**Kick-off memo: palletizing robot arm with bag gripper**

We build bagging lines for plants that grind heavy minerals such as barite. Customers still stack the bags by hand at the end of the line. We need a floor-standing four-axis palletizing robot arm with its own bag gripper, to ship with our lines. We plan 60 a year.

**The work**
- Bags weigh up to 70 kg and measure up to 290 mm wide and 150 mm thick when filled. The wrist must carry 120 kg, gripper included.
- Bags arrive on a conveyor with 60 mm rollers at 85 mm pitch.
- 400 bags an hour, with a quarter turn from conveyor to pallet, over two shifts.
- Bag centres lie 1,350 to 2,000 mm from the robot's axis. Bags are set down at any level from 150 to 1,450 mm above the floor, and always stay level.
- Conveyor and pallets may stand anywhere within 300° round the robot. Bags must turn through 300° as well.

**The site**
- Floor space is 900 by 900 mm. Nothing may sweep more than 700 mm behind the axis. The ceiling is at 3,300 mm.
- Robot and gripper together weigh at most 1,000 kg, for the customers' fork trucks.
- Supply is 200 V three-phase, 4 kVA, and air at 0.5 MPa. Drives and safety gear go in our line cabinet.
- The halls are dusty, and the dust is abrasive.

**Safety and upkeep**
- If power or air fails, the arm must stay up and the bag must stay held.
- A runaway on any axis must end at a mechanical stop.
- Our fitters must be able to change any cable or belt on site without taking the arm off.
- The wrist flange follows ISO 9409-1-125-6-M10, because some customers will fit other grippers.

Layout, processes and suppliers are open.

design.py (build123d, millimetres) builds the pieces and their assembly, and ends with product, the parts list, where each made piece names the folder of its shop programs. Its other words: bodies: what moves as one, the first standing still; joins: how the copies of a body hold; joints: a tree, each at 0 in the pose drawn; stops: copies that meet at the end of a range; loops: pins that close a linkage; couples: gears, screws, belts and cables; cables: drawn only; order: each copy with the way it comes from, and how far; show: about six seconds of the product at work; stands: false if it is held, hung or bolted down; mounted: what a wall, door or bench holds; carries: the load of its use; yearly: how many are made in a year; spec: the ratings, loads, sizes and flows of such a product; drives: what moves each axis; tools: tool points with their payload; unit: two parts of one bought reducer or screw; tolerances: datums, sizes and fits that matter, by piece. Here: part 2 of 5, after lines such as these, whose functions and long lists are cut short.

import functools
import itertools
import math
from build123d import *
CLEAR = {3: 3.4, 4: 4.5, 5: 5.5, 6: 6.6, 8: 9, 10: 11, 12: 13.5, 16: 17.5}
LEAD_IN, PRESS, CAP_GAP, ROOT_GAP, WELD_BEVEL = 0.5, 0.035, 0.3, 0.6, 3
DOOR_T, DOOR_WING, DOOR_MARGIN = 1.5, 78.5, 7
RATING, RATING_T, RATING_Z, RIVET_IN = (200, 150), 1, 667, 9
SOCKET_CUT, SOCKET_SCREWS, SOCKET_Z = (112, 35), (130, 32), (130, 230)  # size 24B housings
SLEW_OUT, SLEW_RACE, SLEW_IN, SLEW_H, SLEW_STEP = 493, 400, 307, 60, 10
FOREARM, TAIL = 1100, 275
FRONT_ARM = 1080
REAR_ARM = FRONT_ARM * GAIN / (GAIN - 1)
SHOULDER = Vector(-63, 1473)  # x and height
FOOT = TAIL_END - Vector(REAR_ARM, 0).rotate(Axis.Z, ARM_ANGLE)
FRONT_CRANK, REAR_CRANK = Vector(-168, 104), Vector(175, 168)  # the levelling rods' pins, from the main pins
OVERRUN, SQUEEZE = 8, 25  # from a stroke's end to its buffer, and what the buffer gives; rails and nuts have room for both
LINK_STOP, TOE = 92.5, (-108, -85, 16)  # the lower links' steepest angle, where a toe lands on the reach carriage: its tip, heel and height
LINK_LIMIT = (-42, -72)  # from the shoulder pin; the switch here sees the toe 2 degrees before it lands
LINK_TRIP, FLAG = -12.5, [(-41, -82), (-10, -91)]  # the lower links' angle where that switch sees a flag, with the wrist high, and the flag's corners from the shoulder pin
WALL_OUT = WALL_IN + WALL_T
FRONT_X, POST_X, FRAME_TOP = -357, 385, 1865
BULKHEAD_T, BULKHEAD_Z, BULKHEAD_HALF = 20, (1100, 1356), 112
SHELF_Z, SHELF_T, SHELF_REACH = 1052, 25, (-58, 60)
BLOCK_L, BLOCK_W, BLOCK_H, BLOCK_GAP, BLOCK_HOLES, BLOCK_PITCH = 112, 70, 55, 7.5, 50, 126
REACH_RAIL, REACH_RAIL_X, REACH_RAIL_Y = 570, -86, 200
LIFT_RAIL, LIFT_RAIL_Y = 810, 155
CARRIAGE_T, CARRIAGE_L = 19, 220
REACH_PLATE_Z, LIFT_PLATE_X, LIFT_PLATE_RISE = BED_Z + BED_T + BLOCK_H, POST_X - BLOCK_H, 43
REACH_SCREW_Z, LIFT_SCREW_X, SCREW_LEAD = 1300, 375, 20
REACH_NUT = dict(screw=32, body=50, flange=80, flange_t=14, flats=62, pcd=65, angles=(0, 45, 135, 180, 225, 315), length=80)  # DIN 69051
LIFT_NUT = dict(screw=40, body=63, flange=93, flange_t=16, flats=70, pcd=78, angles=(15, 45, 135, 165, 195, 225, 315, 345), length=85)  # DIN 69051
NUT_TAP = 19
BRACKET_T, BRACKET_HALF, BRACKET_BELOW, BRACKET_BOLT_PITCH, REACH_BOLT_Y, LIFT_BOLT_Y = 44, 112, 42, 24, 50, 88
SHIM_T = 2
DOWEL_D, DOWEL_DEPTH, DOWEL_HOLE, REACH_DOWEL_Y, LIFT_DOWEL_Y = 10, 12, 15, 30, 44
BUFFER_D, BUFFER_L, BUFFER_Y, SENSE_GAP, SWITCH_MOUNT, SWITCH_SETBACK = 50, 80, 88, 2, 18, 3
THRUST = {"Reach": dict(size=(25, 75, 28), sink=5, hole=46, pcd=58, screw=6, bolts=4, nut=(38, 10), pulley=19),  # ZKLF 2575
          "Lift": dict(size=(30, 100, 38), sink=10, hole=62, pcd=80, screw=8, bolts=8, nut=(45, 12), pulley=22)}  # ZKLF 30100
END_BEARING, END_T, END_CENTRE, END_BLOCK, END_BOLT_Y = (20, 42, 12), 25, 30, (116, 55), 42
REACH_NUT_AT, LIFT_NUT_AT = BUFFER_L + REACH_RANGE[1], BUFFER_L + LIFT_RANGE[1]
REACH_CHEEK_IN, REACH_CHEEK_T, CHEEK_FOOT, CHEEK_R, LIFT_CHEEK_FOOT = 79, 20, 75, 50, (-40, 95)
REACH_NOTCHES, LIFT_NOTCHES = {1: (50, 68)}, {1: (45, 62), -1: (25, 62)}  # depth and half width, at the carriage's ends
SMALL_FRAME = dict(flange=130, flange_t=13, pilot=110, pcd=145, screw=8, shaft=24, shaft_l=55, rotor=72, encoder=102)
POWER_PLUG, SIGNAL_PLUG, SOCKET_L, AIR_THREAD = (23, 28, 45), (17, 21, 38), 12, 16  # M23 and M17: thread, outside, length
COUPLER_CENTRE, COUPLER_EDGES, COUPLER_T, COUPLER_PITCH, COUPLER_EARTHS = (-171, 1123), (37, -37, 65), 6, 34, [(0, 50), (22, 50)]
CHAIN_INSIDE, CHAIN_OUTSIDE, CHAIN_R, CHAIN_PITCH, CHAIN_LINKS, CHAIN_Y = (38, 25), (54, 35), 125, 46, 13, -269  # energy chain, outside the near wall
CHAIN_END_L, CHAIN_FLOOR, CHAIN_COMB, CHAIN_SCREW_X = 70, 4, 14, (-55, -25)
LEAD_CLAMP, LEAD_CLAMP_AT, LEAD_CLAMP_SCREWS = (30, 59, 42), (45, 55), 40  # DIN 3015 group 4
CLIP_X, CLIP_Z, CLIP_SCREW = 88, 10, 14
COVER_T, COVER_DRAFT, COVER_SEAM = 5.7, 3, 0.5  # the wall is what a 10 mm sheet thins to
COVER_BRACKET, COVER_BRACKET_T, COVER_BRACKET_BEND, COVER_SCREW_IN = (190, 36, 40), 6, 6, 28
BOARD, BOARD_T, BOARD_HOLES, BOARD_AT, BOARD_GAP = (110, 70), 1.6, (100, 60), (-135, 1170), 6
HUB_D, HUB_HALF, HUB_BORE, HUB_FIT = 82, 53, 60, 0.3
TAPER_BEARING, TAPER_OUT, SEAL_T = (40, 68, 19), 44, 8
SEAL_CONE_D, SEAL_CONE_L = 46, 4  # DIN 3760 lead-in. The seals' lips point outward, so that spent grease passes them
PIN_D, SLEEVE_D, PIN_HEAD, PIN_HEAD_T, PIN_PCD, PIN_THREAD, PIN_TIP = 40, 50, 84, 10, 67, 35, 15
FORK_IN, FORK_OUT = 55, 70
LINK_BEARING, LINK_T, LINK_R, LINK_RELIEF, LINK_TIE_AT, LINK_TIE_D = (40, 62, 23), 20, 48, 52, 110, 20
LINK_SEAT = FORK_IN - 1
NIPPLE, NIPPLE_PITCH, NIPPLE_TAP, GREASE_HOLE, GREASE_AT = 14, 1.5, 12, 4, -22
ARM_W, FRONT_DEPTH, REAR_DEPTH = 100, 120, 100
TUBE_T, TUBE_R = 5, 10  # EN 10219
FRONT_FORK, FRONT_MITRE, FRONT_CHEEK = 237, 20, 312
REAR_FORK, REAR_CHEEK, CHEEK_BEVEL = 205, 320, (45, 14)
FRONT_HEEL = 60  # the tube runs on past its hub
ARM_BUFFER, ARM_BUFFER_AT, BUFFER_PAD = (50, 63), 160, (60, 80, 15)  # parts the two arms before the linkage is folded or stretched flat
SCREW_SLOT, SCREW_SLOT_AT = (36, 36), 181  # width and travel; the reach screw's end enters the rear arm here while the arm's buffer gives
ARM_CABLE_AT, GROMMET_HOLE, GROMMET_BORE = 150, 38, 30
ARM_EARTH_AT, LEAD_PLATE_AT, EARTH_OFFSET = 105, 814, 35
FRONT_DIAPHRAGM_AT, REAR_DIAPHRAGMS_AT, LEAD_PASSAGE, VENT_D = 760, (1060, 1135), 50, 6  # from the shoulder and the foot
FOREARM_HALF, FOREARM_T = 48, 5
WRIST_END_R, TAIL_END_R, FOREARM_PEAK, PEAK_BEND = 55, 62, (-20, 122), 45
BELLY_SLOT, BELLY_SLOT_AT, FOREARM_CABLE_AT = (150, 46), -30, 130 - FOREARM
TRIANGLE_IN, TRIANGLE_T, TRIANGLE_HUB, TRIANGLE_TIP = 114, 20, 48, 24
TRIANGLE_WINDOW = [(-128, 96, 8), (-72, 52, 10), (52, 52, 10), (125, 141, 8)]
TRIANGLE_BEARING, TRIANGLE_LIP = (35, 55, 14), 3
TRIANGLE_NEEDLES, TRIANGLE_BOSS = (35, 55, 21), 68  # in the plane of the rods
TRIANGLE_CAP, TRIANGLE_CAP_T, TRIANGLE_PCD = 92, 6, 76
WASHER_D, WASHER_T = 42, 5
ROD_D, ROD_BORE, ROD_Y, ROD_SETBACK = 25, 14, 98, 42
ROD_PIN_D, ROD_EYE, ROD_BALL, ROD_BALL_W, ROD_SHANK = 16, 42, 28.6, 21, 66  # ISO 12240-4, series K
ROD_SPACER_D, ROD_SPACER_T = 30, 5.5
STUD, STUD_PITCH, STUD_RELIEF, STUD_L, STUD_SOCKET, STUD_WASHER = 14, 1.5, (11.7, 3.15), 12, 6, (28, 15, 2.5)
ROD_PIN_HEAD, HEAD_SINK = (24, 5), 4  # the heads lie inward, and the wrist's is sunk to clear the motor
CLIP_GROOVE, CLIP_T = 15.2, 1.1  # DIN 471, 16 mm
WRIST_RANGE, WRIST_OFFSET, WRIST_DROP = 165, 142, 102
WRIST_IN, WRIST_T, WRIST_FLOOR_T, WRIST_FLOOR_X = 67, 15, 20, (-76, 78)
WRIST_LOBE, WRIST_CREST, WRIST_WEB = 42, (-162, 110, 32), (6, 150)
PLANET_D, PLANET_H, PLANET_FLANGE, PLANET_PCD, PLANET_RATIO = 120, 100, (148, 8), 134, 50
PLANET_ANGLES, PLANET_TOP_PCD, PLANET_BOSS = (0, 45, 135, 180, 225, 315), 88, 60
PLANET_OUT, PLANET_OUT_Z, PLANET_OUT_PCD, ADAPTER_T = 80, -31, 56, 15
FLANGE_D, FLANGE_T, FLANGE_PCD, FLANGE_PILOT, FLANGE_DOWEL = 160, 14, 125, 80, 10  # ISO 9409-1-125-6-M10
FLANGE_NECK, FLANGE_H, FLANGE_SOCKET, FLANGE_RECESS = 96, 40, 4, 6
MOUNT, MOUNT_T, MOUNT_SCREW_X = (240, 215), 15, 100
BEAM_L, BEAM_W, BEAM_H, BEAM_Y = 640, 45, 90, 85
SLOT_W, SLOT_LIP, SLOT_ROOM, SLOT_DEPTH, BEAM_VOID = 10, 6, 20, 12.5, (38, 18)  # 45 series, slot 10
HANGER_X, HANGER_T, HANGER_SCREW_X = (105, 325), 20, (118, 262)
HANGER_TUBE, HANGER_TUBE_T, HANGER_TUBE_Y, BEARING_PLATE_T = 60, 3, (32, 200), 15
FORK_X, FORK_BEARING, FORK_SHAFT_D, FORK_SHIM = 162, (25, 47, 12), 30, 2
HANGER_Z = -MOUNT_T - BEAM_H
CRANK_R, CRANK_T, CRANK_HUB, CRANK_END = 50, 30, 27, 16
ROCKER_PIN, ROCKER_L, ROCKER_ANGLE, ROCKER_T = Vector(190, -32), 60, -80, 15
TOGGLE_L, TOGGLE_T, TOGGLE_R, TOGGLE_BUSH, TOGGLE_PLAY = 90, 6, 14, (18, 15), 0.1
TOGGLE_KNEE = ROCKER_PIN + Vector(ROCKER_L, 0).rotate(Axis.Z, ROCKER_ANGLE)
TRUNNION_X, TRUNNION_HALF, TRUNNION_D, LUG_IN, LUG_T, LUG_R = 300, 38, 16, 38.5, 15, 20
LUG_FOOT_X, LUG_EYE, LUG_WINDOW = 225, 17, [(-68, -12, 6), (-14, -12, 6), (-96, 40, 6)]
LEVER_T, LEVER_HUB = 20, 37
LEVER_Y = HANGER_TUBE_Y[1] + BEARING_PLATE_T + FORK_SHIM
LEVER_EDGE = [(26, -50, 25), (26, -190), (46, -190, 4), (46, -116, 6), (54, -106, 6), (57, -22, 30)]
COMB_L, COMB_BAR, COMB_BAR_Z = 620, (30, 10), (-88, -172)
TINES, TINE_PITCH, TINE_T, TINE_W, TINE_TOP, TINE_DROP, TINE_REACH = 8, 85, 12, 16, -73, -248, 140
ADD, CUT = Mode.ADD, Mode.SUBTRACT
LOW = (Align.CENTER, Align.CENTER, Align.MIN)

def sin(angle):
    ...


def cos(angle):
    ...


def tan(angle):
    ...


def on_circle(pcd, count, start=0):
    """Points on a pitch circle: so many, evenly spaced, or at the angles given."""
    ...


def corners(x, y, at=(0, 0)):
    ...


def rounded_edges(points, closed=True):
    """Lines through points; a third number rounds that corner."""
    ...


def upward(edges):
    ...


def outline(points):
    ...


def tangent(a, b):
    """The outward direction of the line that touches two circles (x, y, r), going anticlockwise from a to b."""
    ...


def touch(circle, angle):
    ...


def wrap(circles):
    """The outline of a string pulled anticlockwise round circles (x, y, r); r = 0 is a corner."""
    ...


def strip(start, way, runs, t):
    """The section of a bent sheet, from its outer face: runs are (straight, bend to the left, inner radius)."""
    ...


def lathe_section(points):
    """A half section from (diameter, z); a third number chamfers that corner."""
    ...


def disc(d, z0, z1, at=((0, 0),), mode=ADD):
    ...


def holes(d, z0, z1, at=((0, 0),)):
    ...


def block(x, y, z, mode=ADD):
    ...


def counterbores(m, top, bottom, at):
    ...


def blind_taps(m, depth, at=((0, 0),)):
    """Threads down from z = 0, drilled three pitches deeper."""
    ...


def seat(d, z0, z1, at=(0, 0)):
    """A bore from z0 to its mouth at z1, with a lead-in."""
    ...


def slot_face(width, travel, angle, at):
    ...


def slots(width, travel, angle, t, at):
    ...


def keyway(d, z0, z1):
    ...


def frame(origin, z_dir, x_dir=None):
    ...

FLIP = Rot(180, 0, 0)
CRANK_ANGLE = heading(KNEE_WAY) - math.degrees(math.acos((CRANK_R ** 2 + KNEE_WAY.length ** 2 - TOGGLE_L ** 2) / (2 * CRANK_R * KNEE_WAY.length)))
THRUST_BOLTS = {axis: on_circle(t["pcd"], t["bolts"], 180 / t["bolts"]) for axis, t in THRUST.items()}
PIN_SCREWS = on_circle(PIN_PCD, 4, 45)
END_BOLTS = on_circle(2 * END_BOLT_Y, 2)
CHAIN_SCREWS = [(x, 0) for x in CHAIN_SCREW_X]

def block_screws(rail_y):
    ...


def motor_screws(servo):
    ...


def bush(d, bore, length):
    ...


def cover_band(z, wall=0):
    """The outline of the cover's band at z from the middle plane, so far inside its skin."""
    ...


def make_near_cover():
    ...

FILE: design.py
def make_far_cover():
    with BuildPart() as part:
        add(make_near_cover().mirror(Plane.XY))
    return part.part


def cover_bracket_place(spot, hand=1):
    """In the cover's frame: where a bracket's heel meets the inside of the band."""
    z = WALL_OUT + COVER_BRACKET_T
    band = cover_band(z, COVER_T)
    a, b = (Vector(*band[k][:2]) for k in (spot[0], spot[0] + 1))
    way = (b - a).normalized()
    return frame(a + way * spot[1] + Vector(0, 0, hand * z), way * hand, (way.Y, -way.X, 0))


BRACKET_BEND = 90 - COVER_DRAFT
BRACKET_SETBACK = (COVER_BRACKET_BEND + COVER_BRACKET_T) * tan(BRACKET_BEND / 2)
BRACKET_START = ((-COVER_BRACKET[0], 0), 0)
BRACKET_RUNS = [(COVER_BRACKET[0] - BRACKET_SETBACK, BRACKET_BEND, COVER_BRACKET_BEND), (COVER_BRACKET[1], 0, 0)]
COVER_SCREW = Rot(0, 0, -COVER_DRAFT) * frame((0, COVER_SCREW_IN, 0), (1, 0, 0), (0, 1, 0))


def make_cover_bracket():
    with BuildPart() as part:
        extrude(strip(*BRACKET_START, BRACKET_RUNS, COVER_BRACKET_T), COVER_BRACKET[2] / 2, both=True)
        with Locations(COVER_SCREW):
            holes(6, -COVER_BRACKET_T, 0)
    return part.part


# ---------------------------------------------------------------- slides

END_FOOT = SHIM_T - END_CENTRE
END_TOP = frame((0, END_FOOT + END_BLOCK[1], END_T / 2), (0, 1, 0), (1, 0, 0))


def make_end_support():
    """Holds the lift screw's floating bearing and nothing else; z = 0 faces the nut, and the foot is at -y."""
    with BuildPart() as part:
        block((-END_BLOCK[0] / 2, END_BLOCK[0] / 2), (END_FOOT, END_FOOT + END_BLOCK[1]), (0, END_T))
        seat(END_BEARING[1], END_T, 0)
        with Locations(END_TOP):
            counterbores(10, 0, -END_BLOCK[1], END_BOLTS)
    return part.part


def shim(length, width, points):
    with BuildPart() as part:
        Box(length, width, SHIM_T, align=LOW)
        holes(CLEAR[10], 0, SHIM_T, points)
    return part.part


def make_end_shim():
    """Ground at assembly until the lift screw lies parallel to its rails."""
    return shim(END_BLOCK[0], END_T, END_BOLTS)


def nut_shim(bolt_y, dowel_y):
    """Ground at assembly to the gap between bracket and carriage, with the nut close to the screw's fixed bearing."""
    return shim(2 * BRACKET_HALF, BRACKET_T, corners(2 * bolt_y, BRACKET_BOLT_PITCH) + on_circle(2 * dowel_y, 2))


def make_reach_shim():
    return nut_shim(REACH_BOLT_Y, REACH_DOWEL_Y)


def make_lift_shim():
    return nut_shim(LIFT_BOLT_Y, LIFT_DOWEL_Y)


def bracket_top(height):
    return frame((0, height, BRACKET_T / 2), (0, 1, 0), (1, 0, 0))


def nut_bracket(nut, height, bolt_y, dowel_y):
    """Two dowels take the thrust to the carriage. Their holes leave the mill undersize, and are drilled and reamed through both once the screw runs true."""
    half = [(BRACKET_BELOW + 8, -BRACKET_BELOW, 15), (BRACKET_HALF, -BUFFER_D / 2 - 2, 8), (BRACKET_HALF, height)]
    with BuildPart() as part:
        extrude(outline(half + [(-x, y, *r) for x, y, *r in half[::-1]]), BRACKET_T)
        seat(nut["body"], 0, BRACKET_T)
        with Locations((0, 0, BRACKET_T)):
            blind_taps(8, NUT_TAP, on_circle(nut["pcd"], nut["angles"]))
        with Locations(bracket_top(height)):
            blind_taps(10, 20, corners(2 * bolt_y, BRACKET_BOLT_PITCH))
            with Locations(*on_circle(2 * dowel_y, 2)):
                add(Solid.revolve(lathe_section([(0, 0), (0, -DOWEL_HOLE - 0.3 * DOWEL_D), (DOWEL_D, -DOWEL_HOLE), (DOWEL_D, 0)]), 360, Axis.Z), mode=CUT)
    return part.part


REACH_NUT_HEIGHT, LIFT_NUT_HEIGHT = REACH_PLATE_Z - REACH_SCREW_Z - SHIM_T, LIFT_SCREW_X - LIFT_PLATE_X - SHIM_T
REACH_BRACKET_X = FRONT_X + BULKHEAD_T + REACH_NUT_AT + BRACKET_T / 2 - SHOULDER.X  # on the carriages
LIFT_BRACKET_X = SHELF_Z + LIFT_NUT_AT + BRACKET_T / 2 - FOOT.Y - LIFT_PLATE_RISE
REACH_BOLTS, REACH_DOWELS = corners(BRACKET_BOLT_PITCH, 2 * REACH_BOLT_Y, (REACH_BRACKET_X, 0)), [(REACH_BRACKET_X, s * REACH_DOWEL_Y) for s in (-1, 1)]
LIFT_BOLTS, LIFT_DOWELS = corners(BRACKET_BOLT_PITCH, 2 * LIFT_BOLT_Y, (LIFT_BRACKET_X, 0)), [(LIFT_BRACKET_X, s * LIFT_DOWEL_Y) for s in (-1, 1)]


def make_reach_nut_bracket():
    return nut_bracket(REACH_NUT, REACH_NUT_HEIGHT, REACH_BOLT_Y, REACH_DOWEL_Y)


def make_lift_nut_bracket():
    return nut_bracket(LIFT_NUT, LIFT_NUT_HEIGHT, LIFT_BOLT_Y, LIFT_DOWEL_Y)


def carriage_outline(rail_y, notches):
    """Notched between the blocks at those ends."""
    x, y, edge = CARRIAGE_L / 2, rail_y + BLOCK_W / 2, []
    for end in (1, -1):
        corner = [(x, y, 8)]
        if end in notches:
            depth, half = notches[end]
            corner += [(x, half, 8), (x - depth, half, 15)]
        edge += [(end * a, end * b, r) for a, b, r in [(a, -b, r) for a, b, r in corner] + corner[::-1]]
    return edge


EAR_SCREWS = [(CARRIAGE_L / 2 + x, CHAIN_Y) for x in CHAIN_SCREW_X]


def make_reach_carriage():
    """The ear at its near rear corner draws the energy chain."""
    (x, y, _), *edge = carriage_outline(REACH_RAIL_Y, REACH_NOTCHES)
    tip = CHAIN_Y - CHAIN_OUTSIDE[0] / 2
    with BuildPart() as part:
        extrude(outline([(x - CHAIN_END_L, y, 8), (x - CHAIN_END_L, tip, 8), (x, tip, 8), *edge]), CARRIAGE_T)
        counterbores(8, CARRIAGE_T, 0, block_screws(REACH_RAIL_Y))
        counterbores(10, CARRIAGE_T, 0, REACH_BOLTS)
        holes(DOWEL_D, 0, CARRIAGE_T, REACH_DOWELS)
        holes(5, 0, CARRIAGE_T, EAR_SCREWS)
    return part.part


def make_lift_carriage():
    with BuildPart() as part:
        extrude(outline(carriage_outline(LIFT_RAIL_Y, LIFT_NOTCHES)), CARRIAGE_T)
        counterbores(8, CARRIAGE_T, 0, block_screws(LIFT_RAIL_Y))
        counterbores(10, CARRIAGE_T, 0, LIFT_BOLTS)
        holes(DOWEL_D, 0, CARRIAGE_T, LIFT_DOWELS)
    return part.part


def pin_seat(z0, z1, at=(0, 0)):
    """The bore of a pivot pin and the threads for its head."""
    holes(SLEEVE_D, z0, z1, [at])
    holes(6, z0, z1, [(at[0] + x, at[1] + y) for x, y in PIN_SCREWS])


PIN_HEIGHT = SHOULDER.Y - REACH_PLATE_Z - CARRIAGE_T


def make_reach_cheek():
    """Both cheeks are cut alike; the far one holds the links' limit switch."""
    with BuildPart() as part:
        extrude(wrap([(-CHEEK_FOOT, -PIN_HEIGHT, 0), (CHEEK_FOOT, -PIN_HEIGHT, 0), (0, 0, CHEEK_R)]), REACH_CHEEK_T)
        pin_seat(0, REACH_CHEEK_T)
        holes(12, 0, REACH_CHEEK_T, [LINK_LIMIT])
    return part.part


def make_lift_cheek():
    x = LIFT_PLATE_X - CARRIAGE_T - FOOT.X
    with BuildPart() as part:
        extrude(wrap([(x, y, 0) for y in LIFT_CHEEK_FOOT] + [(0, 0, CHEEK_R)]), FORK_OUT - FORK_IN)
        pin_seat(0, FORK_OUT - FORK_IN)
    return part.part


def make_rod_bracket():
    with BuildPart() as part:
        extrude(wrap([(30, -PIN_HEIGHT, 0), (CARRIAGE_L / 2 - 8, -PIN_HEIGHT, 0), (REAR_CRANK.X, REAR_CRANK.Y, TRIANGLE_TIP)]), TRIANGLE_T)
        holes(ROD_PIN_D, 0, TRIANGLE_T, [(REAR_CRANK.X, REAR_CRANK.Y)])
    return part.part


# ---------------------------------------------------------------- pivots

def make_hub(stock=0):
    """stock is left on the seats' diameter until the hub is welded in."""
    seat_d, floor = TAPER_BEARING[1] - PRESS - stock, TAPER_OUT - TAPER_BEARING[2]
    half = [(HUB_BORE, floor), (seat_d, floor), (seat_d, HUB_HALF, 1 + stock / 2), (HUB_D, HUB_HALF, LEAD_IN)]
    with BuildPart() as part:
        revolve(lathe_section(half + [(d, -z, *c) for d, z, *c in half[::-1]]), Axis.Z)
    return part.part


def collar_end(z):
    """The inner end of a pin's collar; one that passes a seal has a cone."""
    return [(SEAL_CONE_D, z), (SLEEVE_D - 0.02, z + SEAL_CONE_L)] if z < HUB_HALF else [(SLEEVE_D - 0.02, z, 1)]


def pin_section(out, collar):
    """From the threaded tip to the head's outer face; out is half the width over the cheeks."""
    return [(0, -out - PIN_TIP), (PIN_THREAD, -out - PIN_TIP, 1), (PIN_THREAD, -out), (PIN_THREAD - 2.4, -out), (PIN_THREAD - 2.4, -out + 4), (PIN_D, -out + 4, 1), (PIN_D, collar),
            *collar_end(collar), (SLEEVE_D - 0.02, out), (PIN_HEAD, out, LEAD_IN), (PIN_HEAD, out + PIN_HEAD_T, 1)]


GREASE_PORT = frame((PIN_D / 2, 0, GREASE_AT), (1, 0, 0), (0, 1, 0))


def grease_way(out):
    """From a nipple in the pin's tip to the room between the hub's bearings."""
    holes(NIPPLE, -out - PIN_TIP, NIPPLE_TAP - out - PIN_TIP)
    holes(NIPPLE - NIPPLE_PITCH, -out - PIN_TIP, GREASE_AT + GREASE_HOLE / 2 + 1)
    with Locations(GREASE_PORT):
        holes(GREASE_HOLE, -PIN_D / 2, 0)


def make_pivot_pin(out=FORK_OUT, collar=TAPER_OUT):
    with BuildPart() as part:
        revolve(lathe_section(pin_section(out, collar) + [(0, out + PIN_HEAD_T)]), Axis.Z)
        counterbores(6, out + PIN_HEAD_T, out, PIN_SCREWS)
        grease_way(out)
    return part.part


REACH_CHEEK_OUT, WRIST_OUT, LINK_OUT = REACH_CHEEK_IN + REACH_CHEEK_T, WRIST_IN + WRIST_T, LINK_SEAT + LINK_BEARING[2]


def make_shoulder_pin():
    return make_pivot_pin(REACH_CHEEK_OUT, LINK_OUT)


def make_wrist_pin():
    return make_pivot_pin(WRIST_OUT)


TRIANGLE_SEAT, NEEDLE_SEAT = TRIANGLE_IN + TRIANGLE_LIP, ROD_Y - TRIANGLE_NEEDLES[2] / 2
ELBOW_TIP = TRIANGLE_SEAT + TRIANGLE_BEARING[2] - 0.5


def make_elbow_pin():
    """A pivot pin that goes on past its head to carry the triangle."""
    head, journal = FORK_OUT + PIN_HEAD_T, TRIANGLE_BEARING[0]
    with BuildPart() as part:
        revolve(lathe_section(pin_section(FORK_OUT, TAPER_OUT) + [(WASHER_D, head), (WASHER_D, NEEDLE_SEAT), (journal, NEEDLE_SEAT), (journal, ELBOW_TIP, 1), (0, ELBOW_TIP)]), Axis.Z)
        counterbores(6, head, FORK_OUT, PIN_SCREWS)
        grease_way(FORK_OUT)
        with Locations((0, 0, ELBOW_TIP)):
            blind_taps(8, 17)
    return part.part


def make_pivot_sleeve(length=FORK_OUT + 1 - TAPER_OUT):
    """Its cone opens the seal's lip."""
    d, bore = SLEEVE_D - 0.02, PIN_D + 0.02
    with BuildPart() as part:
        revolve(lathe_section([(bore, 0, LEAD_IN), (SEAL_CONE_D, 0), (d, SEAL_CONE_L), (d, length, LEAD_IN), (bore, length, LEAD_IN)]), Axis.Z)
    return part.part


def make_wrist_sleeve():
    return make_pivot_sleeve(WRIST_OUT + 1 - TAPER_OUT)


def make_shoulder_sleeve():
    return bush(SLEEVE_D - 0.02, PIN_D + 0.02, REACH_CHEEK_OUT + 1 - LINK_OUT)


def make_link_spacer():
    return make_pivot_sleeve(LINK_SEAT - TAPER_OUT)


def make_triangle_spacer():
    return bush(WASHER_D, TRIANGLE_BEARING[0] + 0.1, TRIANGLE_SEAT - NEEDLE_SEAT - TRIANGLE_NEEDLES[2])


def make_end_washer():
    return bush(WASHER_D, CLEAR[8], WASHER_T)


# ---------------------------------------------------------------- arms
# Each arm is stress-relieved after welding, before it is bored.

def arm_tube(depth, heel, length):
    with BuildSketch(Plane.YZ.offset(-heel)) as section:
        RectangleRounded(depth, ARM_W, TUBE_R)
        RectangleRounded(depth - 2 * TUBE_T, ARM_W - 2 * TUBE_T, TUBE_R - TUBE_T, mode=CUT)
    extrude(section.sketch, heel + length)


def hub_hole(x=0):
    """Through both walls, bevelled for the weld that runs all round the hub."""
    d = HUB_D + HUB_FIT
    half = [(d, ARM_W / 2 - WELD_BEVEL), (d + 2 * WELD_BEVEL, ARM_W / 2), (0, ARM_W / 2)]
    with Locations((x, 0)):
        add(Solid.revolve(lathe_section(half + [(a, -z) for a, z in half[::-1]]), 360, Axis.Z), mode=CUT)


def make_front_arm_tube():
    """The mitre clears the forearm's tail at full stretch."""
    length = FRONT_ARM - FRONT_FORK
    with BuildPart() as part:
        arm_tube(FRONT_DEPTH, FRONT_HEEL, length + FRONT_DEPTH)
        split(bisect_by=Plane(origin=(length, 0, 0), z_dir=(cos(FRONT_MITRE), -sin(FRONT_MITRE), 0)), keep=Keep.BOTTOM)
        hub_hole()
        holes(GROMMET_HOLE, 0, ARM_W, [(ARM_CABLE_AT, 0)])
        holes(6, 0, ARM_W, [(ARM_EARTH_AT, 0)])
    return part.part


def diaphragm(depth, hole):
    """Welded all round inside an arm's tube. Two of them box in each fork's root, and keep the tube square when the waist's swing twists it."""
    with BuildPart() as part:
        with BuildSketch():
            RectangleRounded(depth - 2 * TUBE_T - HUB_FIT, ARM_W - 2 * TUBE_T - HUB_FIT, TUBE_R - TUBE_T)
        extrude(amount=TUBE_T)
        holes(hole, 0, TUBE_T)
    return part.part


def make_lead_plate():
    """Closes the front arm's mouth and holds the leads clear of its edge"""
    with BuildPart() as part:
        add(diaphragm(FRONT_DEPTH, GROMMET_HOLE))
        holes(6, 0, TUBE_T, [(0, -EARTH_OFFSET)])
    return part.part


def make_front_diaphragm():
    """Lies under the cheeks' ends; the lead plate's grommet holds the leads in the middle of its passage"""
    return diaphragm(FRONT_DEPTH, LEAD_PASSAGE)


def make_rear_diaphragm():
    """The hole vents the space between the two"""
    return diaphragm(REAR_DEPTH, VENT_D)


def make_buffer_pad():
    with BuildPart() as part:
        Box(*BUFFER_PAD, align=LOW)
        holes(10, 0, BUFFER_PAD[2])
    return part.part


SCREW_SLOT_FACE = frame((SCREW_SLOT_AT, REAR_DEPTH / 2, 0), (0, 1, 0), (1, 0, 0))


def make_rear_arm_tube():
    """Its heel is round, to clear the lift carriage"""
    r, length = REAR_DEPTH / 2, REAR_ARM - REAR_FORK
    with BuildPart() as part:
        arm_tube(REAR_DEPTH, r, length)
        extrude(wrap([(0, 0, r), (length, -r, 0), (length, r, 0)]), ARM_W, both=True, mode=Mode.INTERSECT)
        hub_hole()
        hub_hole(REAR_ARM - FRONT_ARM)
        extrude(SCREW_SLOT_FACE * slot_face(*SCREW_SLOT, 0, (0, 0)), -TUBE_T, mode=CUT)
    return part.part


CHEEK_T, CHEEK_RELIEF = FORK_OUT - ARM_W / 2, FORK_IN - ARM_W / 2


def fork_cheek(depth, length, fork):
    """z = 0 lies on the tube; the inner face is relieved where the forearm swings."""
    with BuildPart() as part:
        extrude(wrap([(-length, -depth / 2, 0), (0, 0, depth / 2), (-length, depth / 2, 0)]), CHEEK_T)
        block((-fork, depth), (-depth, depth), (0, CHEEK_RELIEF), CUT)
        pin_seat(0, CHEEK_T)
    return part.part


def make_front_cheek():
    return fork_cheek(FRONT_DEPTH, FRONT_CHEEK, FRONT_FORK - 25)


def make_rear_cheek():
    run, fall = CHEEK_BEVEL
    with BuildPart() as part:
        add(fork_cheek(REAR_DEPTH, REAR_CHEEK, REAR_FORK))
        extrude(Plane.XZ * outline([(-REAR_CHEEK, CHEEK_T - fall), (run - REAR_CHEEK, CHEEK_T), (-REAR_CHEEK, CHEEK_T)]), REAR_DEPTH, both=True, mode=CUT)
    return part.part


def lower_link(*lobes):
    """Relieved at the knee to the thickness of a fork's cheek."""
    with BuildPart() as part:
        extrude(wrap([(0, 0, LINK_R), (TAIL, 0, LINK_R)]), LINK_T)
        for lobe in lobes:
            extrude(wrap([(0, 0, LINK_R), *lobe]), LINK_T)
        block((TAIL - LINK_RELIEF, TAIL + LINK_R), (-LINK_R, LINK_R), (FORK_OUT - FORK_IN, LINK_T), CUT)
        seat(LINK_BEARING[1] - PRESS, 0, LINK_T)
        pin_seat(0, LINK_T, (TAIL, 0))
        counterbores(8, LINK_T, 0, [(LINK_TIE_AT, 0)])
    return part.part


def make_lower_link():
    return lower_link()


def make_far_lower_link():
    """The links lie parallel to the forearm, and the toe lands on the reach carriage before the forearm can meet the wrist's motor.
    The flag trips the links' switch before the front rod can meet the wrist pin."""
    tip, heel, height = TOE
    landed = [Vector(heel, -PIN_HEIGHT), Vector(tip, -PIN_HEIGHT), Vector(tip, height - PIN_HEIGHT)]
    toe = [corner.rotate(Axis.Z, -LINK_STOP) for corner in landed]
    flag = [Vector(corner).rotate(Axis.Z, -LINK_TRIP) for corner in FLAG[::-1]]
    return lower_link(*([(p.X, -p.Y, 0) for p in lobe] for lobe in (toe, flag)))


def make_link_tie():
    """Makes one frame of the two lower links."""
    with BuildPart() as part:
        revolve(lathe_section([(0, -FORK_IN), (LINK_TIE_D, -FORK_IN, LEAD_IN), (LINK_TIE_D, FORK_IN, LEAD_IN), (0, FORK_IN)]), Axis.Z)
        with Locations(Pos(0, 0, FORK_IN), FLIP * Pos(0, 0, FORK_IN)):
            blind_taps(8, 17)
    return part.part


FOREARM_CIRCLES = [(TAIL, 0, TAIL_END_R), (FOREARM_PEAK[0], FOREARM_PEAK[1] - PEAK_BEND, PEAK_BEND), (-FOREARM, 0, WRIST_END_R)]
FOREARM_HUBS = [(-FOREARM, 0), (0, 0), (TAIL, 0)]
FOREARM_OUT = [tangent(FOREARM_CIRCLES[k - 1], FOREARM_CIRCLES[k]) for k in range(3)]  # belly, tail's back, back
FOREARM_RUNS = [(touch(FOREARM_CIRCLES[k], a) - touch(FOREARM_CIRCLES[k - 1], a)).length for k, a in enumerate(FOREARM_OUT)]
SKIN_LEG, SKIN_HALF = 30, FOREARM_HALF - FOREARM_T
BELLY = Pos(touch(FOREARM_CIRCLES[2], FOREARM_OUT[0])) * Rot(0, 0, FOREARM_OUT[0] + 90)
SKIN_START = ((BELLY * Pos(FOREARM_RUNS[0] - SKIN_LEG, 0)).position, FOREARM_OUT[0] + 90)
SKIN_RUNS = [(straight, (FOREARM_OUT[(k + 1) % 3] - FOREARM_OUT[k]) % 360, FOREARM_CIRCLES[k][2] - FOREARM_T) for k, straight in enumerate((SKIN_LEG, *FOREARM_RUNS[1:]))] + [(SKIN_LEG, 0, 0)]


def make_forearm_side():
    with BuildPart() as part:
        extrude(wrap(FOREARM_CIRCLES), FOREARM_T)
        holes(HUB_D + HUB_FIT, 0, FOREARM_T, FOREARM_HUBS)
    return part.part


def make_far_forearm_side():
    """The wrist's leads come out here"""
    with BuildPart() as part:
        add(make_forearm_side())
        holes(GROMMET_HOLE, 0, FOREARM_T, [(FOREARM_CABLE_AT, 0)])
    return part.part


def make_forearm_skin():
    """The back of the forearm, rolled round both ends."""
    with BuildPart() as part:
        extrude(strip(*SKIN_START, SKIN_RUNS, FOREARM_T), SKIN_HALF, both=True)
    return part.part


BELLY_SLOT_X = FOREARM + BELLY_SLOT_AT


def make_forearm_belly():
    with BuildPart() as part:
        block((SKIN_LEG + ROOT_GAP, FOREARM_RUNS[0] - SKIN_LEG - ROOT_GAP), (-SKIN_HALF, SKIN_HALF), (0, FOREARM_T))
        slots(BELLY_SLOT[1], BELLY_SLOT[0] - BELLY_SLOT[1], 0, FOREARM_T, [(BELLY_SLOT_X, 0)])
        holes(6, 0, FOREARM_T, [(BELLY_SLOT_X, EARTH_OFFSET)])
    return part.part


TRIANGLE_SCREWS = on_circle(TRIANGLE_PCD, 6)


def make_triangle():
    tips = [(REAR_CRANK.X, REAR_CRANK.Y), (FRONT_CRANK.X, FRONT_CRANK.Y)]
    with BuildPart() as part:
        extrude(wrap([(0, 0, TRIANGLE_HUB)] + [(x, y, TRIANGLE_TIP) for x, y in tips]), TRIANGLE_T)
        extrude(outline(TRIANGLE_WINDOW), TRIANGLE_T, mode=CUT)
        holes(TRIANGLE_BEARING[1] - 6, 0, TRIANGLE_T)
        seat(TRIANGLE_BEARING[1], TRIANGLE_LIP, TRIANGLE_T)
        holes(6, 0, TRIANGLE_T, TRIANGLE_SCREWS)
        holes(ROD_PIN_D, 0, TRIANGLE_T, tips)
    return part.part


def make_triangle_boss(stock=0):
    """Its needle bearing takes the rods' pull in their own plane. stock is left on the seat's diameter until the boss is welded on."""
    (_, d, w), length = TRIANGLE_NEEDLES, TRIANGLE_IN - NEEDLE_SEAT
    seat_d = d - PRESS - stock
    with BuildPart() as part:
        revolve(lathe_section([(seat_d, 0, 1 + stock / 2), (TRIANGLE_BOSS, 0, LEAD_IN), (TRIANGLE_BOSS, length), (d - 6, length), (d - 6, w), (seat_d, w)]), Axis.Z)
    return part.part


def make_triangle_cap():
    """Its lip bears on the bearing's outer ring, while its flange stands clear of the triangle."""
    bore, lip_d, lip = 48, TRIANGLE_BEARING[1] - 0.1, TRIANGLE_T - TRIANGLE_LIP - TRIANGLE_BEARING[2] + CAP_GAP
    with BuildPart() as part:
        revolve(lathe_section([(bore, -lip), (lip_d, -lip, LEAD_IN), (lip_d, 0), (TRIANGLE_CAP, 0, LEAD_IN), (TRIANGLE_CAP, TRIANGLE_CAP_T, 1), (bore, TRIANGLE_CAP_T, LEAD_IN)]), Axis.Z)
        holes(CLEAR[6], 0, TRIANGLE_CAP_T, TRIANGLE_SCREWS)
    return part.part


ROD_TAP = 32

def levelling_rod(centres):
    length = centres - 2 * ROD_SETBACK
    with BuildPart() as part:
        disc(ROD_D, 0, length)
        holes(ROD_BORE, 0, length)
        holes(16, 0, ROD_TAP)
        holes(16, length - ROD_TAP, length)
    return part.part


def make_front_rod():
    return levelling_rod(FOREARM)


def make_rear_rod():
    return levelling_rod(FRONT_ARM)


ROD_GRIP = ROD_BALL_W + ROD_SPACER_T
ROD_PIN_SHANK, WRIST_PIN_SHANK = ROD_GRIP + TRIANGLE_T - 1, ROD_GRIP + WRIST_T - HEAD_SINK - 1


def rod_pin(shank):
    """A fitted bolt: its shank runs through ball, spacer and reamed plate, and a nut beyond them clamps all three. A key in its tip holds it against the nut."""
    d, (head, head_t), (neck, neck_l), tip = ROD_PIN_D - 0.02, ROD_PIN_HEAD, STUD_RELIEF, -shank - STUD_L
    with BuildPart() as part:
        revolve(lathe_section([(0, head_t), (head, head_t, 1), (head, 0), (d, 0), (d, -shank, LEAD_IN), (neck, -shank), (neck, -shank - neck_l), (STUD, -shank - neck_l), (STUD, tip, 1), (0, tip)]), Axis.Z)
        holes(STUD_SOCKET, tip, tip + STUD_SOCKET + 1)
        hexagon(STUD_SOCKET + 0.1, tip, tip + STUD_SOCKET - 1, CUT)
    return part.part


def make_rod_pin():
    return rod_pin(ROD_PIN_SHANK)


def make_wrist_rod_pin():
    return rod_pin(WRIST_PIN_SHANK)


def make_rod_spacer():
    return bush(ROD_SPACER_D, ROD_PIN_D + 0.1, ROD_SPACER_T)


# ---------------------------------------------------------------- wrist

def make_wrist_plate():
    front, back = (x - WRIST_OFFSET for x in WRIST_FLOOR_X)
    with BuildPart() as part:
        extrude(wrap([(front, -WRIST_DROP, 0), (back - 10, -WRIST_DROP, 0), (0, 0, WRIST_LOBE + 1), WRIST_CREST, (front + 30, 66, 30)]), WRIST_T)
        pin_seat(0, WRIST_T)
        holes(ROD_PIN_D, 0, WRIST_T, [(FRONT_CRANK.X, FRONT_CRANK.Y)])
        holes(ROD_PIN_HEAD[0] + 1, 0, HEAD_SINK, [(FRONT_CRANK.X, FRONT_CRANK.Y)])
    return part.part


LEAD_CLAMP_HOLES = [(LEAD_CLAMP_AT[0] - WRIST_OFFSET, LEAD_CLAMP_AT[1] - WRIST_DROP + s * LEAD_CLAMP_SCREWS / 2) for s in (-1, 1)]


def make_far_wrist_plate():
    """Lower than the near one, to clear the motor's plugs"""
    front, back = (x - WRIST_OFFSET for x in WRIST_FLOOR_X)
    with BuildPart() as part:
        extrude(wrap([(front, -WRIST_DROP, 0), (back - 10, -WRIST_DROP, 0), (0, 0, WRIST_LOBE + 1), (front + 4, 66, 4)]), WRIST_T)
        holes(SLEEVE_D, 0, WRIST_T)
        holes(6, 0, WRIST_T, LEAD_CLAMP_HOLES)
    return part.part


PLANET_BOLTS, PLANET_TOP_BOLTS, PLANET_OUT_BOLTS = on_circle(PLANET_PCD, PLANET_ANGLES), on_circle(PLANET_TOP_PCD, 4), on_circle(PLANET_OUT_PCD, 6, 30)
FLANGE_BOLTS, DOWEL_AT = on_circle(FLANGE_PCD, 6), on_circle(FLANGE_PCD, 1, 30)


def make_wrist_floor():
    with BuildPart() as part:
        block(WRIST_FLOOR_X, (-WRIST_IN, WRIST_IN), (0, WRIST_FLOOR_T))
        holes(PLANET_D + 0.1, 0, WRIST_FLOOR_T)
        holes(6, 0, WRIST_FLOOR_T, PLANET_BOLTS)
    return part.part


def make_wrist_web():
    with BuildPart() as part:
        block((0, WRIST_WEB[1]), (-WRIST_IN, WRIST_IN), (0, WRIST_WEB[0]))
    return part.part


def make_motor_adapter():
    with BuildPart() as part:
        with BuildSketch():
            RectangleRounded(SMALL_FRAME["flange"], SMALL_FRAME["flange"], 8)
        extrude(amount=ADAPTER_T)
        holes(SMALL_FRAME["pilot"] + 0.05, ADAPTER_T - 4, ADAPTER_T)
        holes(PLANET_BOSS + 0.05, 0, ADAPTER_T)
        counterbores(6, ADAPTER_T - 4, 0, PLANET_TOP_BOLTS)
        holes(8, 0, ADAPTER_T, motor_screws(SMALL_FRAME))
    return part.part


def make_tool_flange():
    """Its face is z = 0."""
    floor = FLANGE_H - FLANGE_SOCKET
    with BuildPart() as part:
        revolve(lathe_section([(25, FLANGE_RECESS), (FLANGE_PILOT, FLANGE_RECESS), (FLANGE_PILOT, 0, LEAD_IN), (FLANGE_D, 0, 1), (FLANGE_D, FLANGE_T, 2), (FLANGE_NECK + 8, FLANGE_T),
                               (FLANGE_NECK, FLANGE_T + 4), (FLANGE_NECK, FLANGE_H, 1), (PLANET_OUT, FLANGE_H, LEAD_IN), (PLANET_OUT, floor), (25, floor)]), Axis.Z)
        counterbores(8, FLANGE_RECESS, floor, PLANET_OUT_BOLTS)
        holes(10, 0, FLANGE_T, FLANGE_BOLTS)
        holes(FLANGE_DOWEL - 0.02, 0, FLANGE_T, DOWEL_AT)
    return part.part


# ---------------------------------------------------------------- gripper

MOUNT_SCREWS, CLIP_SCREWS = corners(2 * MOUNT_SCREW_X, 2 * BEAM_Y), on_circle(2 * (CLIP_X + CLIP_SCREW), 2)


def make_gripper_mount():
    with BuildPart() as part:
        with BuildSketch():
            RectangleRounded(*MOUNT, 10)
        extrude(amount=-MOUNT_T)
        revolve(lathe_section([(0, 0), (FLANGE_PILOT - 0.04, 0), (FLANGE_PILOT - 0.04, 4, LEAD_IN), (0, 4)]), Axis.Z)
        holes(CLEAR[10], -MOUNT_T, 0, FLANGE_BOLTS)
        holes(FLANGE_DOWEL + 0.1, -MOUNT_T, 0, DOWEL_AT)
        holes(CLEAR[8], -MOUNT_T, 0, MOUNT_SCREWS)
        holes(5, -MOUNT_T, 0, CLIP_SCREWS)
    return part.part


def slot_section(play=0.0):
    """Half of a T-slot, from its mouth inward: (across, depth)."""
    return [(SLOT_W / 2 - play, 5 * play), (SLOT_W / 2 - play, SLOT_LIP), (SLOT_ROOM / 2 - play, SLOT_LIP), (SLOT_ROOM / 2 - play, SLOT_LIP + 2 - play), (SLOT_W / 2 + 0.5 - play, SLOT_DEPTH - 2 * play)]


def beam_section():
    """The extrusion's outline and voids."""
    w, h, half = BEAM_W / 2, BEAM_H / 2, slot_section()
    slot = [(-a, d) for a, d in half] + half[::-1]
    quarter = [(w, -h + 2), *[(w - d, z + a) for z in (-w, w) for a, d in slot], (w, h - 2), (w - 2, h), *[(-a, h - d) for a, d in slot], (2 - w, h)]
    box = lambda x, y, at: [(at[0] + i * x / 2, at[1] + j * y / 2) for i, j in ((-1, -1), (1, -1), (1, 1), (-1, 1))]
    return quarter + [(-x, -y) for x, y in quarter], [box(*BEAM_VOID, (0, 0))] + [box(12, 12, (0, z)) for z in (-w, w)] + [box(7, 7, p) for p in corners(BEAM_W - 12, BEAM_H - 12)]


def make_beam():
    edge, voids = beam_section()
    with BuildPart() as part:
        extrude(Plane.YZ * outline(edge), BEAM_L / 2, both=True)
        for void in voids:
            extrude(Plane.YZ * outline(void), BEAM_L / 2, both=True, mode=CUT)
    return part.part


HANGER_HALF = BEAM_Y - LUG_IN - LUG_T


def make_hanger_plate():
    with BuildPart() as part:
        block(HANGER_X, (-HANGER_HALF, HANGER_HALF), (-HANGER_T, 0))
        holes(CLEAR[8], -HANGER_T, 0, [(x, 0) for x in HANGER_SCREW_X])
    return part.part


def make_hanger_tube():
    with BuildPart() as part:
        with BuildSketch():
            RectangleRounded(HANGER_TUBE, HANGER_TUBE, 2 * HANGER_TUBE_T)
            RectangleRounded(HANGER_TUBE - 2 * HANGER_TUBE_T, HANGER_TUBE - 2 * HANGER_TUBE_T, HANGER_TUBE_T, mode=CUT)
        extrude(amount=HANGER_TUBE_Y[1] - HANGER_TUBE_Y[0])
    return part.part


def make_bearing_plate():
    with BuildPart() as part:
        with BuildSketch():
            RectangleRounded(HANGER_TUBE, HANGER_TUBE, 2 * HANGER_TUBE_T)
        extrude(amount=BEARING_PLATE_T)
        holes(FORK_BEARING[1] - 5, 0, BEARING_PLATE_T)
        seat(FORK_BEARING[1] - PRESS, BEARING_PLATE_T - FORK_BEARING[2], BEARING_PLATE_T)
    return part.part


LUG_PINS = [(0, 0), (ROCKER_PIN.X - TRUNNION_X, ROCKER_PIN.Y - TOGGLE_KNEE.Y)]


def make_trunnion_lug():
    """Carries both the cylinder and the rocker, so that the toggle keeps its setting wherever the hanger stands."""
    low = HANGER_Z - HANGER_T - TOGGLE_KNEE.Y
    with BuildPart() as part:
        extrude(wrap([(LUG_FOOT_X - TRUNNION_X, low, 0), (LUG_R, low, 0), (0, 0, LUG_R), (*LUG_PINS[1], LUG_EYE)]), LUG_T)
        extrude(outline(LUG_WINDOW), LUG_T, mode=CUT)
        holes(TRUNNION_D, 0, LUG_T, LUG_PINS)
    return part.part


def toggle_bar(length, t, bore):
    with BuildPart() as part:
        extrude(wrap([(0, 0, TOGGLE_R), (length, 0, TOGGLE_R)]), t)
        holes(bore, 0, t, [(0, 0), (length, 0)])
    return part.part


def make_rocker():
    return toggle_bar(ROCKER_L, ROCKER_T, TOGGLE_BUSH[0])


def make_toggle_link():
    return toggle_bar(TOGGLE_L, TOGGLE_T, ROD_PIN_D)


def make_rocker_spacer():
    return bush(22, ROD_PIN_D + 0.1, LUG_IN - ROCKER_T / 2 - 0.5)


SHAFT_STEP, SHAFT_END = LEVER_Y - FORK_SHIM - FORK_BEARING[2], LEVER_Y + LEVER_T - 0.5
FORK_KEY, CRANK_KEY, KEYSEAT_DEPTH = (8, 7, 18), (8, 7, 28), 4  # DIN 6885 A
KEYSEATS = [frame((0, d / 2 - KEYSEAT_DEPTH, z), (0, 1, 0), (0, 0, 1)) for d, z in ((FORK_SHAFT_D, 0), (FORK_BEARING[0], LEVER_Y + LEVER_T / 2 - 1), (FORK_BEARING[0], 1 - LEVER_Y - LEVER_T / 2))]
SHAFT_KEYS = (CRANK_KEY, FORK_KEY, FORK_KEY)


def key_outline(key):
    r, x = key[0] / 2, (key[2] - key[0]) / 2
    return wrap([(-x, 0, r), (x, 0, r)])


def make_fork_shaft():
    half = [(FORK_SHAFT_D, SHAFT_STEP, LEAD_IN), (FORK_BEARING[0], SHAFT_STEP), (FORK_BEARING[0], SHAFT_END, LEAD_IN), (0, SHAFT_END)]
    with BuildPart() as part:
        revolve(lathe_section(half + [(d, -z, *c) for d, z, *c in half[::-1]]), Axis.Z)
        for place, key in zip(KEYSEATS, SHAFT_KEYS):
            extrude(place * key_outline(key), key[1], mode=CUT)
        with Locations(Pos(0, 0, SHAFT_END), FLIP * Pos(0, 0, SHAFT_END)):
            blind_taps(8, 17)
    return part.part


CRANK_SCREW = frame((-FORK_SHAFT_D / 2, 0, 0), (-1, 0, 0), (0, 1, 0))


def make_crank():
    end = Vector(CRANK_R, 0).rotate(Axis.Z, CRANK_ANGLE)
    with BuildPart() as part:
        extrude(wrap([(0, 0, CRANK_HUB), (end.X, end.Y, CRANK_END)]), CRANK_T / 2, both=True)
        holes(FORK_SHAFT_D + 0.04, -CRANK_T, CRANK_T)
        keyway(FORK_SHAFT_D, -CRANK_T, CRANK_T)
        holes(TOGGLE_BUSH[0], -CRANK_T, CRANK_T, [(end.X, end.Y)])
        with Locations(CRANK_SCREW):
            holes(6, -2, CRANK_HUB)
    return part.part


LEVER_FACE = frame((LEVER_EDGE[0][0], 0, LEVER_T / 2), (-1, 0, 0), (0, 1, 0))


def make_lever():
    hub, first, last = (0, 0, LEVER_HUB), (LEVER_EDGE[0][0], -LEVER_HUB - 5), (LEVER_EDGE[-1][0], LEVER_EDGE[-1][1] + 12)
    leaves, meets = tangent(hub, (*first, 0)), tangent((*last, 0), hub)
    start, end = touch(hub, leaves), touch(hub, meets)
    edges = rounded_edges([(start.X, start.Y), (*first, 12), *LEVER_EDGE[1:-1], (*last, 30), (end.X, end.Y)], closed=False)
    with BuildPart() as part:
        extrude(upward(edges + [Edge.make_three_point_arc(end, (-LEVER_HUB, 0), start)]), LEVER_T)
        holes(FORK_BEARING[0], 0, LEVER_T)
        keyway(FORK_BEARING[0], 0, LEVER_T)
        with Locations(LEVER_FACE):
            holes(8, -LEVER_HUB, 0, [(z, 0) for z in COMB_BAR_Z])
    return part.part


COMB_SCREWS = [(s * (LEVER_Y + LEVER_T / 2), 0) for s in (-1, 1)]


def make_comb_bar():
    with BuildPart() as part:
        block((-COMB_L / 2, COMB_L / 2), (-COMB_BAR[0] / 2, COMB_BAR[0] / 2), (0, COMB_BAR[1]))
        holes(CLEAR[8], 0, COMB_BAR[1], COMB_SCREWS)
    return part.part


def make_tine():
    with BuildPart() as part:
        extrude(outline([(TINE_W, TINE_TOP), (0, TINE_TOP, 4), (0, TINE_DROP + 20, 8), (55 - TINE_REACH, TINE_DROP + 16, 60), (-TINE_REACH, TINE_DROP + 4, 2), (-TINE_REACH, TINE_DROP, 1),
                         (TINE_W, TINE_DROP, 10)]), TINE_T / 2, both=True)
    return part.part


def make_signal_board():
    with BuildPart() as part:
        Box(*BOARD, BOARD_T, align=LOW)
        holes(3.2, 0, BOARD_T, corners(*BOARD_HOLES))
    return part.part


# ---------------------------------------------------------------- bought parts

KEY_SIZE = {3: 2.5, 4: 3, 5: 4, 6: 5, 8: 6, 10: 8, 12: 10, 16: 14}
CAP_HEAD = {3: 5.5, 4: 7, 5: 8.5, 6: 10, 8: 13, 10: 16, 12: 18, 16: 24}
BUTTON_HEAD = {5: (9.5, 2.75, 3), 6: (10.5, 3.3, 4), 8: (14, 4.4, 5)}


def hexagon(across, z0, z1, mode=ADD):
    extrude(Pos(0, 0, z0) * outline(on_circle(across / cos(30), 6)), z1 - z0, mode=mode)


@functools.cache
def cap_screw(m, length):
    with BuildPart() as part:
        revolve(lathe_section([(0, -length), (m, -length, min(0.6, 0.12 * m)), (m, 0), (CAP_HEAD[m], 0), (CAP_HEAD[m], m, 0.09 * m), (0, m)]), Axis.Z)
        hexagon(KEY_SIZE[m], 0.45 * m, m, CUT)
    return part.part


@functools.cache
def button_screw(m, length, flange=0):
    d, h, key = BUTTON_HEAD[m]
    with BuildPart() as part:
        revolve(lathe_section([(0, -length), (m, -length, 0.6), (m, 0), (d, 0), (d, 0.15 * h), (0.9 * d, 0.4 * h), (0.7 * d, 0.75 * h), (0.45 * d, h), (0, h)]), Axis.Z)
        if flange:
            disc(flange, 0, 1.2)
        hexagon(key, 0.35 * h, h, CUT)
    return part.part


def set_screw(m=6, length=10):
    with BuildPart() as part:
        revolve(lathe_section([(0, -length), (m, -length, 0.6), (m, 0), (0, 0)]), Axis.Z)
        hexagon(m / 2, -0.65 * m, 0, CUT)
    return part.part


def hex_nut(m, across, h):
    with BuildPart() as part:
        hexagon(across, 0, h)
        corner = across / cos(30) + 0.01
        revolve(lathe_section([(m, 0), (across, 0), (corner, 0.062 * across), (corner, h - 0.062 * across), (across, h), (m, h)]), Axis.Z, mode=Mode.INTERSECT)
    return part.part


def ring(d, bore, h):
    with BuildPart() as part:
        disc(d, 0, h)
        holes(bore, 0, h)
    return part.part


def bearing_ring(size, share, outer):
    """The row of balls is drawn as a ridge on the inner ring."""
    (bore, d, w), play = size, 0.05 * outer
    race, edge = bore + share * (d - bore) + 2 * play, d if outer else bore
    with BuildPart() as part:
        revolve(lathe_section([(edge, 0), (race, 0), (race, w / 3), (race + 3, w / 2), (race, 2 * w / 3), (race, w), (edge, w)]), Axis.Z)
    return part.part


def inner_ring(size, share=0.4):
    return bearing_ring(size, share, False)


def outer_ring(size, share=0.4):
    return bearing_ring(size, share, True)


def thrust_outer(axis):
    """Bolted down through its own ring, with a seal on either side; its preload is ground in."""
    thrust = THRUST[axis]
    with BuildPart() as part:
        add(outer_ring(thrust["size"], 0.3))
        holes(CLEAR[thrust["screw"]], 0, thrust["size"][2], THRUST_BOLTS[axis])
    return part.part


def taper_ring(outer):
    """z = 0 is the end that faces into the hub. The rollers are drawn as part of the rings"""
    bore, d, w = TAPER_BEARING
    with BuildPart() as part:
        revolve(lathe_section([(52.1, 0), (d, 0), (d, w), (59.1, w)] if outer else [(bore, 0), (52, 0), (59, w), (bore, w)]), Axis.Z)
    return part.part


def lip_seal():
    d, shaft = TAPER_BEARING[1], SLEEVE_D - 0.02
    with BuildPart() as part:
        revolve(lathe_section([(d, 0), (d, SEAL_T), (shaft + 1, SEAL_T), (shaft, 2), (shaft, 1), (shaft + 4, 1), (shaft + 4, 4), (d - 4, 4), (d - 4, 0)]), Axis.Z)
    return part.part


def locknut(m, d, h):
    with BuildPart() as part:
        revolve(lathe_section([(m, 0), (d - 6, 0), (d, 1.5), (d, h), (m, h)]), Axis.Z)
        with PolarLocations(d / 2, 4):
            Box(4, 5, 2 * h, mode=CUT)
    return part.part


def circlip():
    with BuildPart() as part:
        disc(20.4, 0, 1, [(0, 0.4)])
        block((-4.5, 4.5), (-11.5, -7), (0, 1))
        holes(CLIP_GROOVE, 0, 1)
        block((-0.6, 0.6), (-12, 0), (0, 1), CUT)
    return part.part


def rivet():
    grip = DOOR_T + RATING_T
    with BuildPart() as part:
        revolve(lathe_section([(0, 1.8), (3.4, 1.3), (5.25, 0), (3, 0), (3, -grip), (5.25, -grip), (3.4, -grip - 1.3), (0, -grip - 1.8)]), Axis.Z)
    return part.part


def dowel(d, length):
    with BuildPart() as part:
        revolve(lathe_section([(0, 0), (d, 0, 1), (d, length, 1), (0, length)]), Axis.Z)
    return part.part


def parallel_key(key):
    with BuildPart() as part:
        extrude(key_outline(key), key[1])
    return part.part


def grease_nipple():
    with BuildPart() as part:
        hexagon(17, 0, 4)
        revolve(lathe_section([(0, -8), (NIPPLE, -8, LEAD_IN), (NIPPLE, 4), (4.5, 4), (4.5, 7), (6.5, 8), (6.5, 12, 1.5), (0, 12)]), Axis.Z)
    return part.part


def buffer(d, length, m, stud):
    with BuildPart() as part:
        revolve(lathe_section([(0, -stud), (m, -stud), (m, 0), (d, 0), (d, length, 2), (0, length)]), Axis.Z)
    return part.part


SWITCH_L, OVERTRAVEL_L, SWITCH_NOSE = 70, 100, SQUEEZE + 5


def proximity_switch():
    """Its sensing face is z = 0."""
    with BuildPart() as part:
        revolve(lathe_section([(0, 0), (12, 0, LEAD_IN), (12, -SWITCH_L, LEAD_IN), (0, -SWITCH_L)]), Axis.Z)
    return part.part


def overtravel_switch():
    """Its nose springs back into the mount when the buffer beside it is squeezed."""
    with BuildPart() as part:
        revolve(lathe_section([(0, 0), (12, 0, LEAD_IN), (12, -SWITCH_NOSE), (SWITCH_MOUNT, -SWITCH_NOSE, LEAD_IN), (SWITCH_MOUNT, -OVERTRAVEL_L, LEAD_IN), (0, -OVERTRAVEL_L)]), Axis.Z)
    return part.part


def cable_bush(hole, bore, t):
    """Split to go round the cables, and squeezed onto them by its hole. Its passages, one for each cable, are drawn as one bore"""
    with BuildPart() as part:
        revolve(lathe_section([(bore, 4, 1), (hole + 8, 4, 1), (hole + 8, 0), (hole + 0.8, 0), (hole + 0.8, -t, 1.5), (bore, -t, 1)]), Axis.Z)
    return part.part


def lead_clamp():
    """The leads run along x. The rubber insert that grips each of them is left out"""
    with BuildPart() as part:
        Box(*LEAD_CLAMP, align=LOW)
        holes(CLEAR[6], 0, LEAD_CLAMP[2], [(0, s * LEAD_CLAMP_SCREWS / 2) for s in (-1, 1)])
        with Locations(frame((0, 0, LEAD_CLAMP[2] / 2), (1, 0, 0))):
            holes(28, -LEAD_CLAMP[0], LEAD_CLAMP[0])
    return part.part


def chain_end():
    """The chain's first link hinges at x = 0; the leads run along x, and are tied to the comb."""
    (width, height), inside = CHAIN_OUTSIDE, CHAIN_INSIDE[0] / 2
    with BuildPart() as part:
        block((-CHAIN_END_L, 0), (-width / 2, width / 2), (0, height))
        block((-CHAIN_END_L, 0), (-inside, inside), (CHAIN_FLOOR, height), CUT)
        for y in (-14, 0, 14):
            block((-CHAIN_END_L - CHAIN_COMB, -CHAIN_END_L), (y - 4, y + 4), (0, CHAIN_FLOOR))
        holes(CLEAR[5], 0, CHAIN_FLOOR, CHAIN_SCREWS)
    return part.part


def hose_clip():
    """The hose runs along y."""
    with BuildPart() as part:
        block((4.5, CLIP_SCREW + 7), (-6, 6), (0, 1.5))
        block((4.5, 6), (-6, 6), (0, CLIP_Z))
        holes(CLEAR[5], 0, 1.5, [(CLIP_SCREW, 0)])
        with Locations(frame((0, 0, CLIP_Z), (0, 1, 0))):
            disc(13, -6, 6)
            holes(8.2, -6, 6)
    return part.part


def feed_through(thread):
    with BuildPart() as part:
        revolve(lathe_section([(0, -SOCKET_L), (thread, -SOCKET_L, LEAD_IN), (thread, COUPLER_T + SOCKET_L, LEAD_IN), (0, COUPLER_T + SOCKET_L)]), Axis.Z)
    return part.part


def grommet():
    """Split, with a passage that grips each lead. The passages are drawn as one bore"""
    with BuildPart() as part:
        revolve(lathe_section([(GROMMET_BORE, 3, 1), (GROMMET_HOLE + 6, 3, 1.5), (GROMMET_HOLE + 6, 0), (GROMMET_HOLE, 0), (GROMMET_HOLE, -TUBE_T), (GROMMET_HOLE + 4, -TUBE_T),
                               (GROMMET_HOLE - 2, -TUBE_T - 3), (GROMMET_BORE, -TUBE_T - 3)]), Axis.Z)
    return part.part


def slot_liner():
    """A rubber channel over the edge of the belly's slot."""
    length, width = BELLY_SLOT
    with BuildPart() as part:
        for grow, z0, z1, mode in ((8, -3, 0, ADD), (0, 0, FOREARM_T, ADD), (4, FOREARM_T, FOREARM_T + 3, ADD), (-6, -3, FOREARM_T + 3, CUT)):
            extrude(Pos(0, 0, z0) * slot_face(width + grow, length - width, 0, (0, 0)), z1 - z0, mode=mode)
    return part.part


def base_connector():
    with BuildPart() as part:
        block((-70, 70), (-22, 22), (0, 5))
        block((-59, 59), (-21, 21), (5, 29))
        block((-55, 55), (-17, 17), (-14, 0))
        block((-55, 55), (-11, -8), (-45, -14))  # rail that the leads are tied to
        block((-55, 55), (-17, 17), (15, 29), CUT)
        block((50, 55), (10, 17), (15, 29))  # polarising key
        holes(CLEAR[4], 0, 5, corners(*SOCKET_SCREWS))
    return part.part


def air_coupling():
    with BuildPart() as part:
        disc(AIR_THREAD, -16, 0)
        hexagon(19, 0, 8)
        disc(14, 8, 24)
        holes(6, -16, 24)
    return part.part


def slewing_race(play, low):
    """The row of balls is drawn as a ridge on the inner ring."""
    d, z = SLEW_RACE + play, (SLEW_H + SLEW_STEP) / 2 - low
    return [(d, SLEW_H), (d, z + 10), (d + 20, z), (d, z - 10), (d, 0)]
